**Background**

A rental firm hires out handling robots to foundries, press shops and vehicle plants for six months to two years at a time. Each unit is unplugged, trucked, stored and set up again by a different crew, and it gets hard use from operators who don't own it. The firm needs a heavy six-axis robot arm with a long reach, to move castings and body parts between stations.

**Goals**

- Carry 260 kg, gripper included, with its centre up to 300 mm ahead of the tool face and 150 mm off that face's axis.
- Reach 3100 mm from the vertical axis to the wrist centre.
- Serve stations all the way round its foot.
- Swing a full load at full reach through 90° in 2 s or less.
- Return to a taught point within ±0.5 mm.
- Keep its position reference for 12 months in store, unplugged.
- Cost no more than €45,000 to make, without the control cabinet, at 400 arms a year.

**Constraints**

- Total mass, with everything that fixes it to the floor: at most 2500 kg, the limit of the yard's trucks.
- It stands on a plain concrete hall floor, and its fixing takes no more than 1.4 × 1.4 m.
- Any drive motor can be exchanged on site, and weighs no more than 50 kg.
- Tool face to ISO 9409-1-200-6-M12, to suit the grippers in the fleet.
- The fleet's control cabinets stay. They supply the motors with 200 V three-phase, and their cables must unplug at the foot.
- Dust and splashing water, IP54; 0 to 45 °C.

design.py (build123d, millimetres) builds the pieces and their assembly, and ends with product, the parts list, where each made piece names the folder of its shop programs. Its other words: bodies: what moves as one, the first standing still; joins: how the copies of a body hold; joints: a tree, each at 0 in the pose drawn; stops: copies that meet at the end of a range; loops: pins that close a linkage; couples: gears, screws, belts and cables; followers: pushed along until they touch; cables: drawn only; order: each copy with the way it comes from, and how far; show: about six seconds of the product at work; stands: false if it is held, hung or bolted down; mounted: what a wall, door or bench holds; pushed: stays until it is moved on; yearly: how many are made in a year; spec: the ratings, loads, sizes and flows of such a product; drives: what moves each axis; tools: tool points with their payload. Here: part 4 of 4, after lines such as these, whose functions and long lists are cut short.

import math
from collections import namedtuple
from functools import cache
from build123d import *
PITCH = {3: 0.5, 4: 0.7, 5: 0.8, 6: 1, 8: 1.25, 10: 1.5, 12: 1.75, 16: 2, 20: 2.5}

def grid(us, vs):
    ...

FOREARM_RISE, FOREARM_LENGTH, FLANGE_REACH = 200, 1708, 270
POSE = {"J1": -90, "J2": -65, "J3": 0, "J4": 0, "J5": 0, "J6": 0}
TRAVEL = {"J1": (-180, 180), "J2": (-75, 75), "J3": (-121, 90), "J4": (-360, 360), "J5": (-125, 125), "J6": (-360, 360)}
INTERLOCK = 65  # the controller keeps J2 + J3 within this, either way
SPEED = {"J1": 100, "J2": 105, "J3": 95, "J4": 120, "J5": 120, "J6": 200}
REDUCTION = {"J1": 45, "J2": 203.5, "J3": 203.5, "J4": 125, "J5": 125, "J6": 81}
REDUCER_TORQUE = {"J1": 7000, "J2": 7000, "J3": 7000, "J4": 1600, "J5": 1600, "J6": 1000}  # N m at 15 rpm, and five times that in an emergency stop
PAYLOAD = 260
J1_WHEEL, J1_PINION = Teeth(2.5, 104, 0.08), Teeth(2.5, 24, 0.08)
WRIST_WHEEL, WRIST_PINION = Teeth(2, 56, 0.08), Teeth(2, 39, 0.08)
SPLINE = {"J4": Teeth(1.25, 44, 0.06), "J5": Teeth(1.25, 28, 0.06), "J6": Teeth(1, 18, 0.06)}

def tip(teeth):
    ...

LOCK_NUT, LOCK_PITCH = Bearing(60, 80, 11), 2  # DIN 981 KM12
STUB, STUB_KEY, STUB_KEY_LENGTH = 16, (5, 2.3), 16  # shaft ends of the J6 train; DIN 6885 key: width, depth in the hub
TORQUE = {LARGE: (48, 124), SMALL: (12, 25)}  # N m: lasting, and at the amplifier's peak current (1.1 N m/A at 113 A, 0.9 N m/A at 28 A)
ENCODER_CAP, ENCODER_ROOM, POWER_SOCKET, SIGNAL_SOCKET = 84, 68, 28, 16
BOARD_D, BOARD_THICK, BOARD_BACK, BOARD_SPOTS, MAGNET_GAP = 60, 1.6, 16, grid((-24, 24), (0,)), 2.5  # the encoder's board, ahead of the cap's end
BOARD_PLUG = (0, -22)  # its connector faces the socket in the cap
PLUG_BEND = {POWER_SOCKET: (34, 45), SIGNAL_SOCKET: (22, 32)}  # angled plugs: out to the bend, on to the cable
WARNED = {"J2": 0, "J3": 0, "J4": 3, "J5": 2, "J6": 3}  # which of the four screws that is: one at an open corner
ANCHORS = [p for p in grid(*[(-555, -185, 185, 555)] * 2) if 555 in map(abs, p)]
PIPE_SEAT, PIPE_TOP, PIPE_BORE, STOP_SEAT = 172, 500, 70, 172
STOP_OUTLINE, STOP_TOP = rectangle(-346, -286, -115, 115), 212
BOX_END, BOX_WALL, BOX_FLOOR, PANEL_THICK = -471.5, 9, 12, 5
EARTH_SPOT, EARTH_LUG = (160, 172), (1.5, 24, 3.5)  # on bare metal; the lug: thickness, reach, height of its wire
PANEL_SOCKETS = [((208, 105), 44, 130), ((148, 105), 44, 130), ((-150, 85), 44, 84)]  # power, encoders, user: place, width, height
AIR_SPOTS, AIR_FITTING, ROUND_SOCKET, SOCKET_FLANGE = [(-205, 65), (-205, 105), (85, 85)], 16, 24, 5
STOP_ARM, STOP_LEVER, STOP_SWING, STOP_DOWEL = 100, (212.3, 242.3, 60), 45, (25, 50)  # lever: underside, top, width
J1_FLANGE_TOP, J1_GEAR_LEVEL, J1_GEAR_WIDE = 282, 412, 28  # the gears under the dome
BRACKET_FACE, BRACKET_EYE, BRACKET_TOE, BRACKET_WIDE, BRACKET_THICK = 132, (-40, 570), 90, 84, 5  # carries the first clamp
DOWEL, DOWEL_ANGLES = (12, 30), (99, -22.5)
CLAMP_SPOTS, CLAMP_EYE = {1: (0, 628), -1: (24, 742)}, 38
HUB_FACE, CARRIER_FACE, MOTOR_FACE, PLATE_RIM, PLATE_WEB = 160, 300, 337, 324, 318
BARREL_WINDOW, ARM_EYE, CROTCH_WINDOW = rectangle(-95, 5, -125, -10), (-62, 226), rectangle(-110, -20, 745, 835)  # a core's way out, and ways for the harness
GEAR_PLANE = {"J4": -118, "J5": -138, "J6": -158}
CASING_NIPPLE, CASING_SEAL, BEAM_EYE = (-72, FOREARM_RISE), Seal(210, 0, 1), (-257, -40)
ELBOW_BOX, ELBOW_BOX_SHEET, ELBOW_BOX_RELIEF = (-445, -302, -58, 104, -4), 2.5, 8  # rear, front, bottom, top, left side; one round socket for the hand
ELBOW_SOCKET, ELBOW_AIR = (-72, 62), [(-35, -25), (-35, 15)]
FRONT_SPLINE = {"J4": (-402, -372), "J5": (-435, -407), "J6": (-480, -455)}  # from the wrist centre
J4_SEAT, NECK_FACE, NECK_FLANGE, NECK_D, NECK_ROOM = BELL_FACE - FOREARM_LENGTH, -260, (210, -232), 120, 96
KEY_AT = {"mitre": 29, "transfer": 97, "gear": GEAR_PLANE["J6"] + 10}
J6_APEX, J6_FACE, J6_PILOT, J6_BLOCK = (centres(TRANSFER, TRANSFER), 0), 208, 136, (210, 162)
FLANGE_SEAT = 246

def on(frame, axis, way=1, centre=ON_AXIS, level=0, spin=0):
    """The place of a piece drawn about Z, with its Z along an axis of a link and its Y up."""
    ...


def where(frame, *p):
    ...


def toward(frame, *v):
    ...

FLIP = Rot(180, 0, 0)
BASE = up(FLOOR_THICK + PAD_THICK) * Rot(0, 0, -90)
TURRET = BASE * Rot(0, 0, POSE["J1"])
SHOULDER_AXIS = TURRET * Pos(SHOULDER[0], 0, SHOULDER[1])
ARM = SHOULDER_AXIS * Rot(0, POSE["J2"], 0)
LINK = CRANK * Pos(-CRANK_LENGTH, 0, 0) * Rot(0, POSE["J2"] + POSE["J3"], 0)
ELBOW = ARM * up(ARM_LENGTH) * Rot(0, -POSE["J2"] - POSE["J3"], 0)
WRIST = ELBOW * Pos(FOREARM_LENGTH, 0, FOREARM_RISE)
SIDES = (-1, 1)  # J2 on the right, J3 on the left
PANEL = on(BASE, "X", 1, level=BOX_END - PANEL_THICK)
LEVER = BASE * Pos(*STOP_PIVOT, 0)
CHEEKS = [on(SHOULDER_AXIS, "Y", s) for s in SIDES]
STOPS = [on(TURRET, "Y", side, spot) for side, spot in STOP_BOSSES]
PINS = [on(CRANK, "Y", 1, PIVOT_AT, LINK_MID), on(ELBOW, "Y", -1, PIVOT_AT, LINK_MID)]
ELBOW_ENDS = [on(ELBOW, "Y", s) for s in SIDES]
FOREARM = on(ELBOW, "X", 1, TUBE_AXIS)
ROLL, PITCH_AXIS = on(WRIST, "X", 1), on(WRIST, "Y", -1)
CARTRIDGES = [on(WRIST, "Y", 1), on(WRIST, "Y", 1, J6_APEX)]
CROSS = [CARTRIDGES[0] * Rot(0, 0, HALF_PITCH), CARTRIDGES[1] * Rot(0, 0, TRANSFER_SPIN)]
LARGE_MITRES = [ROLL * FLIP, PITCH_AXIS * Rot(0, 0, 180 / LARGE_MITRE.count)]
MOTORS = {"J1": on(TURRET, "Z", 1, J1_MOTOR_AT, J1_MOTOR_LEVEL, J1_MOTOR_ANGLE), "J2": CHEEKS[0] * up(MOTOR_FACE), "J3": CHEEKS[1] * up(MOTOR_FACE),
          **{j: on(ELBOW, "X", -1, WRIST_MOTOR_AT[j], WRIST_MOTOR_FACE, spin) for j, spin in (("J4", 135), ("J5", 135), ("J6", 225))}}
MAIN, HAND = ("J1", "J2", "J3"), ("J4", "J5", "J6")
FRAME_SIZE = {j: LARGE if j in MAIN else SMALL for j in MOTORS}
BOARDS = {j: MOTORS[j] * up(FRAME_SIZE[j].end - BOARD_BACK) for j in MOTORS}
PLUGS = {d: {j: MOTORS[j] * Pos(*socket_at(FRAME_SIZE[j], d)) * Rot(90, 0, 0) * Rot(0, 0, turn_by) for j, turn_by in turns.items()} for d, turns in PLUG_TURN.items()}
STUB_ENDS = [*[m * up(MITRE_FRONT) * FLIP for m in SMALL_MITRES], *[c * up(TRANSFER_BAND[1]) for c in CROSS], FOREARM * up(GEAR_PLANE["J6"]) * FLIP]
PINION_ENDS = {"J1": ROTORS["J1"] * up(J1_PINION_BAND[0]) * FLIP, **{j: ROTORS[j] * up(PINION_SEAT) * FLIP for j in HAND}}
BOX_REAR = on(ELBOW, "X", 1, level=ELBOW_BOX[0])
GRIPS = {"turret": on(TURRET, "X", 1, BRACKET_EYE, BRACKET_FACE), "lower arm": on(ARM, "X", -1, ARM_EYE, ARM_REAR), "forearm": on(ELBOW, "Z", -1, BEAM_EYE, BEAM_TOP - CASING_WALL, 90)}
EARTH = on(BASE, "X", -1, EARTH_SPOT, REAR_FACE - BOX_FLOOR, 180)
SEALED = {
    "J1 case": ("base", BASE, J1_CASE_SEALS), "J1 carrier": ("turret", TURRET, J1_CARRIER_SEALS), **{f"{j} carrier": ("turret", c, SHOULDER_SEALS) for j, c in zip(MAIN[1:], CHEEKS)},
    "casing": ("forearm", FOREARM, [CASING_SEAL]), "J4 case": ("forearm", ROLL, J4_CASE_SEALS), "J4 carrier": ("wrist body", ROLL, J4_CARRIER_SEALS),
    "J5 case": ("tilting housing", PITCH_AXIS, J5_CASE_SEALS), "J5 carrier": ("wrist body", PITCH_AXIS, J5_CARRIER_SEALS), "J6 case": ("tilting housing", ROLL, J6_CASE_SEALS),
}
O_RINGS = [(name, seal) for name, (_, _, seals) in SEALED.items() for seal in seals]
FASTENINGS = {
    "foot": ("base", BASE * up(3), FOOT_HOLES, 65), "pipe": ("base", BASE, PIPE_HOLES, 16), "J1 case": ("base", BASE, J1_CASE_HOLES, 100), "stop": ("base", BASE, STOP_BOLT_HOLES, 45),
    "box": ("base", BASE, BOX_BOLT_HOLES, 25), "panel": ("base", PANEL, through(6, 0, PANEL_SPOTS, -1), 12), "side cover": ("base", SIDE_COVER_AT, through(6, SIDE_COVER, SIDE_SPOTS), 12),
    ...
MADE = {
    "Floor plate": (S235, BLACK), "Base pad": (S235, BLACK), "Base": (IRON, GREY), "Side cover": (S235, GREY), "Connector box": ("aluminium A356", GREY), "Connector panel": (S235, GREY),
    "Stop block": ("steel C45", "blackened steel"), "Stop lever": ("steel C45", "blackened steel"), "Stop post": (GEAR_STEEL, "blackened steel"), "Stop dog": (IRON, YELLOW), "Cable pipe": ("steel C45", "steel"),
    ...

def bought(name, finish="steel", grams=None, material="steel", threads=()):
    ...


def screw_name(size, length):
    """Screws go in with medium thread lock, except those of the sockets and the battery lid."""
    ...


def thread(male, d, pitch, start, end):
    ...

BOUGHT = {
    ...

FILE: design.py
    "Stop dowel": {"bought": "ISO2338 {}x{}".format(*STOP_DOWEL)}, "Turret dowel": {"bought": "ISO2338 {}x{}".format(*DOWEL)}, "Grease plug": {"bought": "ISO4026 M10x10"},
    "Shoulder screw": bought("shoulder screw ISO 7379 20 x 40, thread lock", "blackened steel", threads=[thread(True, 16, PITCH[16], (0, 0, 0), (0, 0, -22))]),
    "Lock nut": bought("lock nut DIN 981 KM12, self-locking", threads=[thread(False, LOCK_NUT.bore, LOCK_PITCH, (0, 0, 0), (0, 0, LOCK_NUT.width))]),
    "Grease nipple": bought("grease nipple DIN 71412 M10", "zinc steel", threads=[thread(True, 10, PITCH[10], (0, 0, 0), (0, 0, -7))]),
    "Diamond pin": bought("diamond locating pin {} x {}".format(*DOWEL)), "Key": bought("parallel key DIN 6885 A 5x5x16"), "Stop buffer": bought("urethane buffer sleeve 54 x 68 x 38", "black rubber", material="TPU"),
    "Large mitre gear": bought("mitre gear module 2.5, 32 teeth, case-hardened and ground, splined bore"), "Small mitre gear": bought("mitre gear module 2.5, 20 teeth, case-hardened and ground, keyed bore"),
    "Power plug": bought("angled motor plug, IP67, keyed, 3 phases, earth and brake, 46 A", "black plastic", 140, "aluminium", [thread(False, POWER_SOCKET, 1, (0, 0, -10), (0, 0, 0))]),
    "Encoder plug": bought("angled encoder plug, IP67, keyed, 10 poles", "black plastic", 30, "aluminium", [thread(False, SIGNAL_SOCKET, 1, (0, 0, -10), (0, 0, 0))]),
    "Robot cable socket": bought("industrial socket size 24 B, modular, 70 A, IP65, with potted back", "grey paint", 350, "aluminium"), "User socket": bought("industrial socket size 10 B, 24 poles, IP65, with potted back", "grey paint", 200, "aluminium"),
    **{f"Battery {part}": bought("battery box for 4 D cells, with 0.5 A fuse", "black plastic", g, "ABS") for part, g in (("box", 120), ("lid", 40))}, "Cell": bought("alkaline cell LR20 1.5 V", "zinc steel", 140),
    "Air union": bought("bulkhead air union M16", "brass", material="brass", threads=[thread(True, AIR_FITTING, 1, (0, 0, 0), (0, 0, 14))]),
    "Union nut": bought("bulkhead nut M16 x 1", "brass", material="brass", threads=[thread(False, AIR_FITTING, 1, (0, 0, 0), (0, 0, 5))]),
    "Hand socket": bought("round socket M24, 24 poles, IP67, with potted back", "zinc steel", 60, "aluminium", [thread(True, ROUND_SOCKET, 1, (0, 0, 0), (0, 0, 14))]),
    "Socket nut": bought("bulkhead nut M24 x 1", "zinc steel", threads=[thread(False, ROUND_SOCKET, 1, (0, 0, 0), (0, 0, 5))]),
    "Cable clamp": bought("rubber-lined cable clamp 24 mm", "zinc steel", 40), "Harness clamp": bought("split cable entry frame with rubber inserts", "black plastic", 70, "PA6"),
    "Pipe grommet": bought(f"edge grommet for a {PIPE_BORE} bore", "black rubber", material="rubber NBR"), "Earth lug": bought("earth ring lug DIN 46234 6-6", "zinc steel", material="copper"),
}


def named(*pieces):
    """Copies by name: "Link" is Link-1, ("Key", 2, 3) are Key-2 and Key-3."""
    return [f"{p[0]}-{k}" for p in [(p, 1) if isinstance(p, str) else p for p in pieces] for k in p[1:]]


def fastened(name):
    _, _, holes, length = FASTENINGS[name]
    before = list(FASTENINGS.values())[:list(FASTENINGS).index(name)]
    first = sum(len(h) for _, _, h, long in before if (h[0].size, long) == (holes[0].size, length))
    return [f"{screw_name(holes[0].size, length)}-{first + k + 1}" for k in range(len(holes))]


def seals_of(name):
    return [(f"O-ring {seal.bore}", sum(s.bore == seal.bore for _, s in O_RINGS[:k + 1])) for k, (part, seal) in enumerate(O_RINGS) if part == name]


def motor_parts(joint, *parts):
    return [(f"{'Large' if joint in MAIN else 'Wrist'} motor {part}", (MAIN + HAND).index(joint) % 3 + 1) for part in parts]


def warning_plate(joint):
    """J1 needs none: nothing hangs on it."""
    plate = ("Large warning plate", MAIN.index(joint)) if joint in MAIN else ("Wrist warning plate", HAND.index(joint) + 1)
    return [plate] * (joint in WARNED)


def motor_case(joint):
    k = (MAIN + HAND).index(joint)
    return [*warning_plate(joint), *motor_parts(joint, "stator", "brake", "encoder", "cap"), ("Encoder board", k + 1), ("Large O-ring" if joint in MAIN else "Small O-ring", k % 3 + 1), ("Power plug", k + 1), ("Encoder plug", k + 1)]


BODIES = {
    "base": [],
    "stop lever": ["Stop lever", "Stop post"],
    "turret": ["J1 reducer carrier", "Table", "Stop dog", "Pipe seal", "Centre gear bearing outer", "Turret dowel", "Diamond pin", "Turret", ("Shoulder plate", 1, 2), ("Shoulder reducer carrier", 1, 2), ("Stop buffer", 1, 2, 3),
               "Harness bracket", "Harness clamp", ("Cable clamp", 1, 2), ("Grease nipple", 1, 2, 5), ("Grease plug", 3, 4), *[p for j in MAIN for p in motor_case(j)]],
    "lower arm": ["Lower arm", "Shoulder reducer case", "Crank bearing outer", ("Elbow bearing outer", 1, 2), ("Elbow seal", 1, 2), "Right elbow cap", "Left elbow cap", ("Harness clamp", 2)],
    "crank": ["Crank", ("Shoulder reducer case", 2), "Crank bearing inner", "Link pin", "Pin sleeve", "Link bearing inner"],
    "link": ["Link", ("Link bearing outer", 1, 2)],
    "forearm": ["Elbow casing", "Elbow shaft", ("Elbow spacer", 1, 2), ("Shims 60", 1, 2), ("Elbow bearing inner", 1, 2), ("Lock nut", 1, 2), ("Link pin", 2), ("Pin sleeve", 2), ("Link bearing inner", 2), "Elbow box", "Hand socket", "Socket nut",
                ("Air union", 4, 5), ("Union nut", 4, 5), ("Grease nipple", 3, 4), "Gear housing", ("J4 gear bearing outer", 1, 2), "Root flange", "Forearm tube", "Forearm bell", ("Hose boss", 1, 2, 3), ("Grease plug", 1, 6),
                "Root weld", "Bell weld", "Bell seal", ("Harness clamp", 3), "J4 reducer case", *[p for j in HAND for p in motor_case(j)]],
    "wrist body": ["J4 reducer carrier", "Carrier seal", "Wrist body", "Input cartridge", ("Input bearing outer", 1, 2), "Mitre bearing outer", "J5 reducer carrier", "Bevel cartridge", ("Cross shaft bearing outer", 1, 2)],
    "tilting housing": ["Tilting housing", "J5 reducer case", "Round cover", ("Grease plug", 2, 7), ("Bevel cartridge", 2), ("Cross shaft bearing outer", 3, 4), "Transfer seal", "Oblong cover", "J6 reducer case"],
    "flange": ["J6 reducer carrier", "Tool flange"],
    "J1 input": ["J1 reducer input", "Centre gear", "Centre gear bearing inner"],
    "J1 rotor": [*motor_parts("J1", "rotor"), "J1 pinion", "End washer M12"],
    **{f"{j} rotor": [*motor_parts(j, "rotor"), ("Shoulder reducer input", k + 1)] for k, j in enumerate(MAIN[1:])},
    **{f"{j} rotor": [*motor_parts(j, "rotor"), f"{j} pinion", ("End washer M8", k + 1)] for k, j in enumerate(HAND)},
    "J4 drive": ["J4 gear", ("J4 gear bearing inner", 1, 2), ("Lock nut", 3), "J5 gear bearing outer", "Needle bearing 40", "J4 drive tube", "J4 reducer input"],
    "J5 drive": ["J5 gear", "J5 gear bearing inner", "J6 gear bearing outer", "Needle bearing 20", "Thrust washer 40", "Circlip 40", "J5 drive tube"],
    "J5 input": ["J5 input shaft", "Large mitre gear", "Shims 50", "Circlip 50", ("Input bearing inner", 1, 2), ("Needle bearing 20", 2, 3)],
    "J5 reducer input": ["J5 reducer input", ("Large mitre gear", 2), ("Circlip 50", 2), "Mitre bearing inner"],
    "J6 drive": ["J6 gear", "J6 gear shaft", ("Key", 6), ("End washer M6", 7), "J6 gear bearing inner", "Thrust washer 20", "Circlip 20", "J6 drive tube"],
    "J6 input": ["J6 input shaft", "Small mitre gear", "Key", "End washer M6", "Thrust bearing", ("Thrust washer 20", 2), ("Circlip 20", 2)],
    "J6 cross shaft": ["Cross shaft", ("Small mitre gear", 2), ("Key", 2, 3), ("End washer M6", 2, 5), ("Cross shaft bearing inner", 1, 2)],
    "J6 transfer": ["Transfer gear"],
    "J6 front shaft": [("Cross shaft", 2), ("Small mitre gear", 3), ("Transfer gear", 2), ("Key", 4, 5), ("End washer M6", 3, 6), ("Cross shaft bearing inner", 3, 4)],
    "J6 reducer input": ["J6 reducer input", ("Small mitre gear", 4), ("End washer M6", 4)],
}

# Bearings by copy: the piece that holds the outer ring, and the one in the inner ring
BEARING_SEATS = {
    ("Centre gear bearing", 1): (None, "Centre gear"), ("Crank bearing", 1): ("Lower arm", "Crank"), **{("Elbow bearing", k): ("Lower arm", None) for k in (1, 2)},
    **{("Link bearing", k): ("Link", None) for k in (1, 2)}, **{("J4 gear bearing", k): ("Gear housing", "J4 gear") for k in (1, 2)}, ("J5 gear bearing", 1): ("J4 gear", "J5 gear"),
    ("J6 gear bearing", 1): ("J5 gear", "J6 gear shaft"), ("Input bearing", 1): ("Input cartridge", "Large mitre gear"), ("Input bearing", 2): ("Input cartridge", "J5 input shaft"),
    ("Mitre bearing", 1): ("Wrist body", ("Large mitre gear", 2)), **{("Cross shaft bearing", k): (("Bevel cartridge", (k + 1) // 2), ("Cross shaft", (k + 1) // 2)) for k in (1, 2, 3, 4)},
}
PRESSED = [*[((f"{piece} {side}", k), seat) for (piece, k), seats in BEARING_SEATS.items() for side, seat in zip(("outer", "inner"), seats) if seat],
           ("Stop post", "Stop lever"), *[(("Stop dowel", k), "Stop block") for k in (1, 2)], ("Turret dowel", "Table"), ("Diamond pin", "Table"), *[(("Stop buffer", k), "Turret") for k in (1, 2, 3)],
           ("Pipe seal", "Table"), *[(("Elbow seal", k), "Lower arm") for k in (1, 2)], ("Transfer seal", "Tilting housing"), ("Needle bearing 40", "J4 gear"), ("Needle bearing 20", "J5 gear"),
           *[(("Needle bearing 20", k), "J5 input shaft") for k in (2, 3)], ("Pipe grommet", "Cable pipe"), ("Bell seal", "Forearm bell"), ("Carrier seal", "J4 reducer carrier")]
WELDED = [*[(("Base pad", k), "Floor plate") for k in (1, 2, 3, 4)], *[(("Hose boss", k), "Forearm tube") for k in (1, 2, 3)],  # MAG fillets
          ("Root flange", "Forearm tube"), ("Forearm bell", "Forearm tube"), *grid(["Root weld"], ["Root flange", "Forearm tube"]), *grid(["Bell weld"], ["Forearm bell", "Forearm tube"])]  # MAG butt welds through the wall, ISO 5817 B


def hinge(name, parent, child, frame, level=0, **more):
    return {"name": name, "type": "hinge", "on": parent, "moves": child, "at": where(frame, 0, 0, level), "axis": toward(frame, 0, 0, 1), **more}


def axis_hinge(name, parent, child, frame, level=0):
    # The interlock stops short of where crank, link and lower arm meet, so J3 has all its travel only as J2 goes along.
    # Its range is given for an upright lower arm, as far as the interlock lets it go there; the others are given whole
    others, travel = {j: 0 for j in TRAVEL if j != name}, TRAVEL[name]
    if name == "J3":
        others["J2"], travel = -POSE["J2"], (-INTERLOCK, INTERLOCK)
    return hinge(name, parent, child, frame, level, range=[end - POSE[name] for end in travel], after=others)


def geared(name, drive, ratio, follower, driver, **more):
    return {"follows": name, "drive": drive, "ratio": ratio, "between": named(follower, driver), **more}


def keyed(a, b, frame, radius, level):
    return {"between": [a, b], "at": where(frame, radius, 0, level), "axis": toward(frame, 0, 0, 1)}


JOINTS = [
    axis_hinge("J1", "base", "turret", TURRET, J1_FLANGE_TOP), axis_hinge("J2", "turret", "lower arm", on(SHOULDER_AXIS, "Y", 1), -HUB_FACE), axis_hinge("J3", "turret", "crank", on(SHOULDER_AXIS, "Y", -1), -HUB_FACE),
    # These two have no range of their own, and swing only as far as J2 + J3 takes them
    hinge("elbow", "lower arm", "forearm", ELBOW_ENDS[0]), hinge("link pivot", "crank", "link", PINS[0]),
    axis_hinge("J4", "forearm", "wrist body", ROLL, NECK_FACE), axis_hinge("J5", "wrist body", "tilting housing", PITCH_AXIS), axis_hinge("J6", "tilting housing", "flange", ROLL, FLANGE_SEAT),
    hinge("stop lever", "base", "stop lever", LEVER, STOP_TOP + 10, range=[-STOP_SWING, STOP_SWING]),
    *[hinge(f"{j} rotor", "turret" if j in MAIN else "forearm", f"{j} rotor", MOTORS[j], 60) for j in MOTORS],
    hinge("J1 input", "turret", "J1 input", TURRET, J1_GEAR_LEVEL), *[hinge(f"{j} drive", "forearm", f"{j} drive", FOREARM, GEAR_PLANE[j]) for j in HAND],
    *[hinge(f"{j} input", "wrist body", f"{j} input", ROLL * FLIP, 60) for j in HAND[1:]], hinge("J5 reducer input", "wrist body", "J5 reducer input", PITCH_AXIS, 60),
    hinge("J6 cross shaft", "wrist body", "J6 cross shaft", CROSS[0], 60), hinge("J6 transfer", "tilting housing", "J6 transfer", CROSS[0], KEY_AT["transfer"]),
    hinge("J6 front shaft", "tilting housing", "J6 front shaft", CROSS[1], 60), hinge("J6 reducer input", "tilting housing", "J6 reducer input", ROLL, J6_FACE),
]
FIRST_STAGE = {"J1": J1_WHEEL.count / J1_PINION.count, "J2": 1, "J3": 1, **{j: WRIST_WHEEL.count / WRIST_PINION.count for j in HAND}}
COUPLES = [
    geared("J1 input", "J1", REDUCTION["J1"], "J1 reducer input", "J1 reducer carrier", unit=True), geared("J1 rotor", "J1 input", -FIRST_STAGE["J1"], "J1 pinion", "Centre gear"),
    *[geared(f"{j} rotor", j, REDUCTION[j], ("Shoulder reducer input", k + 1), ("Shoulder reducer case", k + 1), unit=True) for k, j in enumerate(MAIN[1:])],
    geared("J4 drive", "J4", REDUCTION["J4"], "J4 reducer input", "J4 reducer carrier", unit=True),
    geared("J5 reducer input", "J5", -REDUCTION["J5"], "J5 reducer input", "J5 reducer case", unit=True), geared("J5 input", "J5 reducer input", -1, "Large mitre gear", ("Large mitre gear", 2)),
    geared("J6 reducer input", "J6", REDUCTION["J6"], "J6 reducer input", "J6 reducer carrier", unit=True), geared("J6 front shaft", "J6 reducer input", -1, ("Small mitre gear", 3), ("Small mitre gear", 4)),
    geared("J6 transfer", "J6 front shaft", -1, "Transfer gear", ("Transfer gear", 2)), geared("J6 input", "J6 cross shaft", -1, "Small mitre gear", ("Small mitre gear", 2)),
    *[geared(f"{j} rotor", f"{j} drive", FIRST_STAGE[j], f"{j} pinion", f"{j} gear") for j in HAND],
]
LOOPS = [{"between": ["link", "forearm"], "at": where(PINS[1], 0, 0, 0), "axis": toward(PINS[1], 0, 0, 1)},
         *[keyed(f"{j} drive", f"{j} input", ROLL, tip(SPLINE[j]) / 2 - 0.5, sum(FRONT_SPLINE[j]) / 2) for j in HAND[1:]], keyed("J6 cross shaft", "J6 transfer", CROSS[0], STUB / 2 + 1, KEY_AT["transfer"])]
EFFICIENCY = {"J1": 0.8, "J2": 0.85, "J3": 0.85, "J4": 0.82, "J5": 0.8, "J6": 0.72}


def ratings(joint):
    """What the motor gives through its gearing; lastingly no more than the reducer bears at half the top speed."""
    lasting, peak = (torque * FIRST_STAGE[joint] * REDUCTION[joint] * EFFICIENCY[joint] for torque in TORQUE[FRAME_SIZE[joint]])
    return {"rated": round(min(lasting, REDUCER_TORQUE[joint] * (15 / (SPEED[joint] / 12)) ** 0.3), -1), "peak": round(peak, -1)}


DRIVES = [{"joint": j, "by": named(*motor_parts(j, "stator", "rotor")), **ratings(j), "speed": SPEED[j], "brake": True, **({"with": HAND[HAND.index(j) - 1]} if j in HAND[1:] else {})} for j in MOTORS]


def put(frame, way, travel, *pieces):
    return {"put": named(*pieces) if not str(pieces[0]).startswith("@") else list(pieces), "from": toward(frame, *way), "travel": travel}


def first(*pieces):
    return {"put": named(*pieces)}


def screw_in(name):
    _, frame, holes, length = FASTENINGS[name]
    return {"put": fastened(name), "from": toward(frame, *-Vector(holes[0].along)), "travel": length + 2}


def screw_round(name, **more):
    """A ring of screws round a shaft goes in by quarters, crosswise."""
    step = screw_in(name)
    count = len(step["put"])
    return [{**step, **more, "put": step["put"][k * count // 4:(k + 1) * count // 4]} for k in (0, 2, 1, 3)]


def screw_turret():
    """The first two screws stand under the stops of J2, and come in from the middle."""
    step = screw_in("turret")
    return [{"put": step["put"][:2], "path": [toward(TURRET, *move) for move in ((0, 0, 200), (0, 120, 0), (0, 0, 700))]}, {**step, "put": step["put"][2:]}]


def group(name, *order):
    return {"group": name, "steps": list(order)}


def rings(piece, *copies):
    return [(f"{piece} {side}", *(copies or (1,))) for side in ("inner", "outer")]


def unit(piece, k=1):
    return [(f"{piece} reducer {part}", k) for part in ("case", "carrier", "input")]


AHEAD, BEHIND, LEFT, RIGHT, ABOVE, BELOW = (1, 0, 0), (-1, 0, 0), (0, 1, 0), (0, -1, 0), (0, 0, 1), (0, 0, -1)


def fit_seals(name):
    _, frame, seals = SEALED[name]
    return [put(frame, (0, 0, seal.way), 30 if name != "J5 case" else 70, ring_copy) for seal, ring_copy in zip(seals, seals_of(name))]


def fit_grip(k):
    body, frame = list(GRIPS.items())[k - 1]
    return [put(frame, ABOVE, 10, ("Harness clamp", k)), screw_in(f"{body} grip")]


def stub_end(k):
    return [put(STUB_ENDS[k - 1], ABOVE, 5, ("End washer M6", k)), screw_in(f"stub {k}")]


def fit_motor(joint):
    """The motor gets its O-ring and pinion on the bench, goes in, and is plugged."""
    frame, m, (*_, cap, board, seal, power, signal) = MOTORS[joint], FRAME_SIZE[joint], motor_case(joint)
    bench = [first(*motor_parts(joint, "stator", "rotor", "brake", "encoder")), put(frame, ABOVE, 10, board), screw_in(f"{joint} board"), put(frame, ABOVE, 50, cap), put(frame, BELOW, m.reach + 5, seal)]
    if joint in PINION_ENDS:
        bench += [put(frame, BELOW, m.reach, f"{joint} pinion"), put(frame, BELOW, 40, (f"End washer M{m.screw}", (MAIN + HAND).index(joint) % 3 + 1)), screw_in(f"{joint} pinion")]
    return [group(f"{joint} motor", *bench), put(frame, ABOVE, 110, f"@{joint} motor"), *[put(frame, ABOVE, 20, plate) for plate in warning_plate(joint)], screw_in(f"{joint} motor"), put(frame, RIGHT, 12, power), put(frame, RIGHT, 12, signal)]


def fit_shoulder(k):
    joint, cheek = MAIN[k], CHEEKS[k - 1]
    return [put(cheek, ABOVE, 150, *unit("Shoulder", k)), screw_in(f"{joint} case"), *fit_seals(f"{joint} carrier"), put(cheek, ABOVE, 60, ("Shoulder plate", k)), screw_in(f"{joint} rim"), screw_in(f"{joint} carrier"),
            put(cheek, ABOVE, 12, ("Grease nipple", k), ("Grease plug", k + 2)), *fit_motor(joint), put(cheek, ABOVE, 10, ("Cable clamp", k)), screw_in(f"{joint} clamp")]


def fit_cartridge(k):
    frame, shaft = CARTRIDGES[k - 1], CROSS[k - 1]
    return [group(f"cartridge {k}", first(("Bevel cartridge", k)), put(frame, BELOW, 16, *rings("Cross shaft bearing", 2 * k - 1)), put(frame, ABOVE, 70, ("Cross shaft", k)),
                  put(frame, ABOVE, 45, *rings("Cross shaft bearing", 2 * k)), put(shaft, AHEAD, 6, ("Key", 2 * k, 2 * k + 1)), put(frame, BELOW, 20, ("Small mitre gear", k + 1)), *stub_end(k + 1)),
            put(frame, ABOVE, 115, f"@cartridge {k}"), screw_in(("rear cartridge", "front cartridge")[k - 1])]


def fit_mitre(k, bearing):
    frame = LARGE_MITRES[k - 1]
    return group(f"mitre {k}", first(("Large mitre gear", k)), put(frame, ABOVE, 36, *rings(bearing)), *[put(frame, ABOVE, 20, "Shims 50")] * (k == 1), put(frame, ABOVE, 16, ("Circlip 50", k)))


ALL_ANCHORS = range(1, len(ANCHORS) + 1)
# The harness is laid in, and its clamps are closed on it, as each link goes on, and the grease goes in last; here the clamps are fitted empty
ORDER = [
    first("Floor plate"), put(BASE, ABOVE, 10, ("Base pad", 1, 2, 3, 4)), put(BASE, ABOVE, 40, ("Anchor stud", *ALL_ANCHORS)), put(BASE, ABOVE, 75, ("Washer M20", *ALL_ANCHORS)), put(BASE, ABOVE, 75, ("Anchor nut", *ALL_ANCHORS)),
    group("base", first("Base"), put(BASE, BELOW, 12, ("Grease plug", 5))), put(BASE, ABOVE, 50, "@base"), put(BASE, ABOVE, 10, ("Washer M20", *range(len(ANCHORS) + 1, len(ANCHORS) + 9))), screw_in("foot"),
    put(BASE, ABOVE, 60, "Cable pipe"), screw_in("pipe"), put(BASE, BEHIND, 20, "Connector box"), screw_in("box"), put(EARTH, ABOVE, 10, "Earth lug"), screw_in("earth"),

    group("stop", first("Stop block"), put(BASE, ABOVE, 30, ("Stop dowel", 1, 2))), put(BASE, ABOVE, 50, "@stop"), screw_in("stop"),
    group("lever", first("Stop lever"), put(BASE, ABOVE, 32, "Stop post")), put(BASE, ABOVE, 30, "@lever"), put(BASE, ABOVE, 65, "Shoulder screw"),
    group("J1 reducer", first(*unit("J1")), *fit_seals("J1 case"), *fit_seals("J1 carrier")), put(BASE, ABOVE, 320, "@J1 reducer"), screw_in("J1 case"),
    group("centre gear", first("Centre gear"), put(BASE, ABOVE, 20, *rings("Centre gear bearing"))), put(BASE, ABOVE, 90, "@centre gear"), screw_in("centre gear"),
    group("table", first("Table"), put(BASE, BELOW, 10, "Stop dog"), screw_in("dog"), put(BASE, ABOVE, 20, "Turret dowel", "Diamond pin")), put(BASE, ABOVE, 240, "@table"), screw_in("table"),
    put(BASE, ABOVE, 30, "Pipe seal"), put(BASE, ABOVE, 15, "Pipe grommet", ("Grease nipple", 5), "Harness bracket"), screw_in("bracket"), *fit_grip(1),
    put(BASE, ABOVE, 250, "Turret"), *screw_turret(), *[put(stop, BELOW, 40, ("Stop buffer", k)) for k, stop in enumerate(STOPS, 1)], *fit_motor("J1"),
    group("arm", first("Lower arm"), *fit_grip(2), put(ARM, LEFT, 40, *rings("Crank bearing")), put(ARM, LEFT, 160, "Crank")), put(BASE, ABOVE, 520, "@arm"), *fit_shoulder(1), *fit_shoulder(2),
    group("casing", first("Elbow casing"), *fit_grip(3)), put(ELBOW, (-1, 0, 1), 250, "@casing"), put(ELBOW, LEFT, 460, "Elbow shaft"),
    *[step for k, end in enumerate(ELBOW_ENDS, 1) for step in (put(end, ABOVE, 90, ("Elbow seal", k)), put(end, ABOVE, 100, ("Elbow spacer", k)), put(end, ABOVE, 75, ("Shims 60", k)),
                                                                put(end, ABOVE, 75, *rings("Elbow bearing", k)), put(end, ABOVE, 45, ("Lock nut", k)))],
    put(ELBOW, RIGHT, 10, "Right elbow cap"), screw_in("right cap"), put(ELBOW, LEFT, 10, "Left elbow cap"), screw_in("left cap"),
    group("link", first("Link"), put(LINK, LEFT, 60, *rings("Link bearing", 1)), put(LINK, LEFT, 60, *rings("Link bearing", 2))), put(ELBOW, BEHIND, 160, "@link"),
    *[step for k, (body, pin) in enumerate(zip(("crank", "forearm"), PINS), 1) for step in (put(pin, ABOVE, 135, ("Link pin", k)), screw_in(f"{body} pin"), put(pin, BELOW, 45, ("Pin sleeve", k)), screw_in(f"{body} sleeve"))],
    # The J5 and J6 gears get their bearings at the bench; as each goes in, a forked plate between the gears bears on the outer ring
    group("J5 gear", first("J5 gear"), put(FOREARM, ABOVE, 302, *rings("J5 gear bearing"))),
    group("J6 gear", first("J6 gear shaft"), put(FOREARM, BELOW, 30, *rings("J6 gear bearing")), put(FOREARM, AHEAD, 6, ("Key", 6)), put(FOREARM, BELOW, 22, "J6 gear"), *stub_end(7)),
    group("gears", first("Gear housing"), put(FOREARM, BELOW, 20, *rings("J4 gear bearing", 1)), put(FOREARM, BELOW, 145, "J4 gear"), put(FOREARM, ABOVE, 85, *rings("J4 gear bearing", 2)), put(FOREARM, ABOVE, 70, ("Lock nut", 3)),
          put(FOREARM, ABOVE, 25, "Needle bearing 40"), put(FOREARM, BELOW, 300, "@J5 gear"), put(FOREARM, ABOVE, 132, "Thrust washer 40"), put(FOREARM, ABOVE, 130, "Circlip 40"),
          put(FOREARM, ABOVE, 20, "Needle bearing 20"), put(FOREARM, BELOW, 370, "@J6 gear"), put(FOREARM, ABOVE, 48, "Thrust washer 20"), put(FOREARM, ABOVE, 45, "Circlip 20")),
    put(FOREARM, ABOVE, 175, "@gears"), screw_in("gear housing"), *[step for j in HAND for step in fit_motor(j)], put(ELBOW, RIGHT, 10, ("Grease nipple", 3)), put(ELBOW, LEFT, 10, ("Grease nipple", 4)),
    # The butt welds are laid into their grooves as a melt, on a rotator, before the hose bosses go on
    group("forearm", first("Forearm tube"), put(FOREARM, BELOW, 15, "Root flange"), put(FOREARM, ABOVE, 15, "Forearm bell"), {"put": named("Root weld", "Bell weld"), "in_place": "poured"},
          put(ELBOW, ABOVE, 20, ("Hose boss", 1, 2, 3)), put(ELBOW, RIGHT, 12, "Grease plug"), put(ELBOW, BELOW, 12, ("Grease plug", 6))),
    *fit_seals("casing"), put(FOREARM, ABOVE, 240, "@forearm"), *screw_round("forearm", travel=450), *[put(FOREARM, ABOVE, 1350, f"{j} drive tube") for j in HAND[::-1]], put(FOREARM, ABOVE, 25, "Bell seal"),
    fit_mitre(1, "Input bearing"), fit_mitre(2, "Mitre bearing"),
    group("J5 shaft", first("J5 input shaft"), put(ROLL, ABOVE, 20, ("Needle bearing 20", 2)), put(ROLL, BELOW, 20, ("Needle bearing 20", 3))),
    group("input", first("Input cartridge"), put(ROLL, ABOVE, 35, "@mitre 1"), put(ROLL, BELOW, 220, "@J5 shaft"), put(ROLL, BELOW, 205, *rings("Input bearing", 2)), put(ROLL, BELOW, 420, "J6 input shaft"),
          put(ROLL, BELOW, 48, ("Thrust washer 20", 2)), put(ROLL, BELOW, 45, ("Circlip 20", 2)), put(ROLL, ABOVE, 24, "Thrust bearing"), put(ROLL, AHEAD, 6, "Key"), put(ROLL, ABOVE, 20, "Small mitre gear"), *stub_end(1)),
    *[group(f"{j} reducer", first(*unit(j)), *fit_seals(f"{j} case"), *fit_seals(f"{j} carrier"), *[put(ROLL, ABOVE, 16, "Carrier seal")] * (j == "J4")) for j in HAND[:2]],
    group("J6 reducer", first(*unit("J6")), *fit_seals("J6 case"), put(ROLL, BELOW, 20, ("Small mitre gear", 4)), *stub_end(4)),
    group("wrist", first("Wrist body"), put(ROLL, BELOW, 250, "@input"), *screw_round("input cartridge"), put(ROLL, BELOW, 230, "@J4 reducer"), *screw_round("neck"),
          put(WRIST, AHEAD, 260, "Tilting housing"), put(WRIST, BELOW, 12, ("Grease plug", 7)), put(WRIST, RIGHT, 100, "@mitre 2"),
          put(WRIST, RIGHT, 80, "@J5 reducer"), screw_in("J5 carrier"), put(WRIST, RIGHT, 10, "Round cover"), screw_in("round cover"), put(WRIST, RIGHT, 12, ("Grease plug", 2)),
          *fit_cartridge(1), put(WRIST, LEFT, 50, "Transfer seal"), *fit_cartridge(2), put(WRIST, LEFT, 40, "Transfer gear"), *stub_end(5), put(WRIST, LEFT, 40, ("Transfer gear", 2)), *stub_end(6),
          put(WRIST, LEFT, 10, "Oblong cover"), screw_in("oblong cover"), put(WRIST, AHEAD, 75, "@J6 reducer"), screw_in("J6 case"), put(WRIST, AHEAD, 10, "Tool flange"), screw_in("flange")),
    put(WRIST, AHEAD, 140, "@wrist"), *screw_round("J4 case"),
    group("elbow box", first("Elbow box"), put(BOX_REAR, BELOW, 16, "Hand socket", ("Air union", 4, 5)), put(BOX_REAR, ABOVE, 14, "Socket nut", ("Union nut", 4, 5))), put(ELBOW, RIGHT, 110, "@elbow box"), screw_in("elbow box"),
    group("panel", first("Connector panel"), put(PANEL, BELOW, 20, ("Robot cable socket", 1, 2), "User socket", ("Air union", 1, 2, 3)), screw_in("sockets"), put(PANEL, ABOVE, 14, ("Union nut", 1, 2, 3)),
          put(PANEL, BELOW, 55, "Battery box"), put(PANEL, BELOW, 60, ("Cell", 1, 2, 3, 4)), put(PANEL, BELOW, 18, "Battery lid"), screw_in("battery")),
    put(PANEL, BELOW, 55, "@panel"), screw_in("panel"), put(BASE, RIGHT, 10, "Side cover"), screw_in("side cover"),
]


# ---------------------------------------------------------------- harness inside the links


LAYER, SPACING = 11, 10.5  # of the cables in the arm


def via(body, frame, *points):
    return [(body, Vector(where(frame, *p))) for p in points]


def cable(d, *corners, finish="black rubber"):
    """It starts and ends along its first and last leg, and between them touches the middle of each leg."""
    legs = [(body, a, b) for (body, a), (other, b) in zip(corners, corners[1:]) if body == other]
    spots = [legs[0][1], *[(a + b) / 2 for _, a, b in legs[1:-1]], legs[-1][2]]
    return {"d": d, "finish": finish, "through": [[body, [round(v, 1) for v in spot], [round(v, 3) for v in (b - a).normalized()]] for (body, a, b), spot in zip(legs, spots)]}


def riser(start, lane):
    """From the back of the panel through the base and up the cable pipe; lane: its place in the pipe."""
    (y, z), (u, v) = start, lane
    x, across = v, -u
    return (via("base", BASE, (BOX_END + 12, y, z), (-402, y, z), (-392, 60 * math.copysign(1, y) + across, 88 - x), (-290, 50 * math.copysign(1, y) + across, 88 - x), (x - 130, across, 88 - x), (x, across, 88 - x), (x, across, 230))
            + via("turret", TURRET, (u, v, 430), (u, v, 550)))


def into_plug(d, joint, lead):
    out, on_to = PLUG_BEND[d]
    return via("turret" if joint in MAIN else "forearm", PLUGS[d][joint], (on_to + lead, 0, out), (on_to, 0, out))


def shoulder_loop(side, lane, shift, d):
    """Through the cheek's window and its clamp, and in a loop round the outside to the motor; on the left it first dives round the dome, under the link's sweep."""
    (x, z), far = CLAMP_SPOTS[side], 70 * (d == SIGNAL_SOCKET)
    x, z, low = x + shift, z + CLAMP_EYE, 425 - far / 5
    right = [(x + 14, -20, 640), (x + 6, -110, z), (x, -205, z), (x, -290, z)]
    left = [(192 + far / 6, lane[1], 550 + far / 5), (192 + far / 6, lane[1], low), (150, 146, low), (x, 190, low), (x, 150, z), (x, 325, z)]
    return via("turret", TURRET, *(right if side < 0 else left), (130 + shift, side * 385, max(z, 790) + far / 6), (205, side * (455 + far / 4), 862 + far / 5)) + into_plug(d, "J2" if side < 0 else "J3", 55)


def arm_run(row, column):
    """In two layers through the clamp on the table, in a loop that J2 takes up, up the lower arm, round the back of the elbow's hub and into the casing's beam."""
    n, y = LAYER * row, ARM_EYE[0] + SPACING * column
    near, low, high = BRACKET_EYE[0] + SPACING * column, BRACKET_EYE[1] + n - LAYER / 2, ARM_EYE[1] - n + LAYER / 2
    return (via("turret", TURRET, (84, near, low), (190, near, low), (490 - n, y, low), (490 - n, y, 730 - n), (70 + n, y, 730 + n), (70 + n, y, 800))
            + via("lower arm", ARM, (-200, y, high), (40 + n, y, high), (40 + n, y, 520), (40 + n, y, 745 + n), (n - 70, y, 835 + n), (n - 76, y, 940))
            + via("forearm", ELBOW, (10, y + 12, n - 82), (-110 + n, y + 22, n - 82)))


def to_wrist_motor(d, joint, row, column):
    x, y = BEAM_EYE[0] + LAYER * (0.5 - row), BEAM_EYE[1] + SPACING * column
    way = {(POWER_SOCKET, "J4"): [(-240, -150, 108), (-232, -200, 230), (-240, -150, 340)], (POWER_SOCKET, "J5"): [(-262, -140, 112), (-262, -192, 190)], (POWER_SOCKET, "J6"): [(-262, 140, 112), (-262, 192, 190)],
           (SIGNAL_SOCKET, "J4"): [(-400, -12, 122), (-452, -12, 200), (-448, -70, 270)], (SIGNAL_SOCKET, "J5"): [(-340, -150, 122), (-400, -186, 170)], (SIGNAL_SOCKET, "J6"): [(-340, 150, 118), (-400, 186, 170)]}
    return via("forearm", ELBOW, (-160, y, LAYER * row - 24), (x, y, LAYER * row - 6), (x, y, 114), *way[d, joint]) + into_plug(d, joint, 58 if d == POWER_SOCKET else 24)


def to_elbow_box(spot, row, column):
    y = BEAM_EYE[1] + SPACING * column
    return via("forearm", ELBOW, (-170, y, LAYER * row - 36), (-300, y, LAYER * row - 30), (-375, *spot), (ELBOW_BOX[0] + 14, *spot))


def pin(socket, k):
    (y, z), _, _ = PANEL_SOCKETS[socket]
    return y + 12 * (k % 2) - 6, z + 14 * (k // 2 - 1)


LANES = dict(zip(("J3 signal", "J1 power", "J1 signal", "J2 signal", "J3 power", "J6 power", "J5 power", "J2 power", "air 2", "air 1", "J4 power", "J4 signal", "J6 signal", "hand", "J5 signal"),
                 grid((-19, -6.5, 6.5, 19), (19, 6.5, -6.5, -19))))
WRIST_LANES = {"J5 signal": (1, -2), "J4 signal": (1, -1), "hand": (1, 0), "air 1": (1, 1), "J6 signal": (1, 2), "J4 power": (0, -1.5), "J5 power": (0, -0.5), "air 2": (0, 0.5), "J6 power": (0, 1.5)}
CABLE_D = {POWER_SOCKET: {**dict.fromkeys(MAIN, 12), **dict.fromkeys(HAND, 9)}, SIGNAL_SOCKET: dict.fromkeys(MOTORS, 6.5)}
J1_LEADS = {POWER_SOCKET: ((-100, 62, 566), 96), SIGNAL_SOCKET: ((-60, 30, 640), 60)}


def motor_cable(d, joint):
    name = f"{joint} {'power' if d == POWER_SOCKET else 'signal'}"
    start = riser(pin(d == SIGNAL_SOCKET, list(MOTORS).index(joint)), LANES[name])
    if joint == "J1":
        rest = via("turret", TURRET, J1_LEADS[d][0]) + into_plug(d, joint, J1_LEADS[d][1])
    elif joint in MAIN:
        rest = shoulder_loop(SIDES[MAIN.index(joint) - 1], LANES[name], (4 if d == POWER_SOCKET else -6) * (1 if joint == "J2" else -1), d)
    else:
        rest = arm_run(*WRIST_LANES[name]) + to_wrist_motor(d, joint, *WRIST_LANES[name])
    return cable(CABLE_D[d][joint], *start, *rest)


def board_lead(joint):
    """Inside the cap, from the board's connector to the back of the socket."""
    (x, y), level = BOARD_PLUG, BOARD_THICK + 2.2
    return cable(3, *via("turret" if joint in MAIN else "forearm", BOARDS[joint], (x, y - 2, level), (x, y - 6, level), (x, -ENCODER_ROOM / 2, level)))


def service_line(name, d, start, end, **finish):
    return cable(d, *riser(start, LANES[name]), *arm_run(*WRIST_LANES[name]), *to_elbow_box(end, *WRIST_LANES[name]), **finish)


# All rails come from the controller's cabinet through the sockets on the base's panel; its two stop channels open two contactors
# in series, which cuts the amplifiers and drops the brakes.
#   200 V three-phase, 44 A lasting and 160 A at the crest: amplifiers 1 to 3, by Robot cable socket-1 and a 12 mm bundle each (ETFE, 4 x 6 mm2 with earth), to the large motors
#   200 V three-phase, 13 A lasting and 40 A at the crest: amplifiers 4 to 6, by the same socket and a 9 mm cable each (4 x 1.5 mm2 with earth), to the wrist motors
#   earth: the same socket's frame, by a 6 mm2 lead to Earth lug-1; each motor's own core earths the link that it is screwed to
#   90 V DC, 0.4 A a brake: the brake outputs, by a pair in each motor's power cable
#   5 V DC, 0.1 A an encoder, and an RS-485 pair: the axis card, by Robot cable socket-2 and a 6.5 mm cable each, to the encoder boards
#   6 V DC, 1 mA on average: four cells and a fuse in the base, by the battery lead and a pair in each encoder cable, keep the turn counts (a board then wakes its sensor once a second)
#   24 V DC, 1 A, eight inputs and eight outputs: the hand's card, by User socket-1 and a 9 mm cable, to Hand socket-1; two 8 mm air hoses run beside it
CABLES = [
    *[motor_cable(d, joint) for d in PLUG_BEND for joint in MOTORS],
    *[board_lead(joint) for joint in MOTORS],
    service_line("hand", 9, PANEL_SOCKETS[2][0], ELBOW_SOCKET),
    *[service_line(f"air {k + 1}", 8, AIR_SPOTS[k], ELBOW_AIR[k], finish="blue plastic") for k in (0, 1)],
    cable(5, *via("base", BASE, (BOX_END + 46, 0, 130), (-385, 0, 130), (-385, 70, 145), (-405, 148, 145), (BOX_END + 12, 148, 140))),
    cable(4.5, *via("base", EARTH, (EARTH_LUG[1], 0, EARTH_LUG[2]), (48, 0, EARTH_LUG[2])), *via("base", BASE, (-410, 208, 160), (-425, 208, 146), (BOX_END + 12, 208, 146)), finish="green plastic"),
]

SHOW = [(0, 95, -25, 0, -65, 0), (30, 55, 15, 0, -105, 180), (120, 60, 10, 120, 45, 90), (180, 85, -20, 0, -70, -180), (0, 0, 0, 0, 0, 0)]

product = {
    "name": "Six-axis industrial robot arm",
    "yearly": 400,
    "pieces": {**{name: {"folder": name.lower().replace(" ", "_"), "material": material, "finish": finish} for name, (material, finish) in MADE.items()}, **BOUGHT},
    "bodies": {body: named(*pieces, *[s for name, part in SEALED.items() if part[0] == body for s in seals_of(name)]) + [s for name, f in FASTENINGS.items() if f[0] == body for s in fastened(name)]
               for body, pieces in BODIES.items()},
    "joins": [[*named(*pair), "press"] for pair in PRESSED] + [[*named(*pair), "weld"] for pair in WELDED],
    "joints": JOINTS,
    "stops": [{"joint": "stop lever", "at": s * STOP_SWING, "between": named("Stop lever", ("Stop dowel", k))} for k, s in ((1, 1), (2, -1))],
    "followers": [{"joint": "stop lever", "between": named("Stop post", "Stop dog"), "pushed": True}],
    "loops": LOOPS,
    "couples": COUPLES,
    "drives": DRIVES,
    "tools": [{"on": "Tool flange-1", "at": where(WRIST, FLANGE_REACH, 0, 0), "payload_kg": PAYLOAD}],
    "cables": CABLES,
    "order": ORDER,
    "show": [{"move": dict(zip(TRAVEL, angles)), "seconds": 1.4} for angles in SHOW],
    "stands": False,
    # The anchor studs go on into the concrete, and are drawn only above it
    "mounted": named("Floor plate", ("Anchor stud", *ALL_ANCHORS)),
    "spec": {"grams": 2185000, "volts": 200, "ip": 54, "celsius": [0, 45], "mates": [["Tool flange-1", "PCD 200"]]},
}
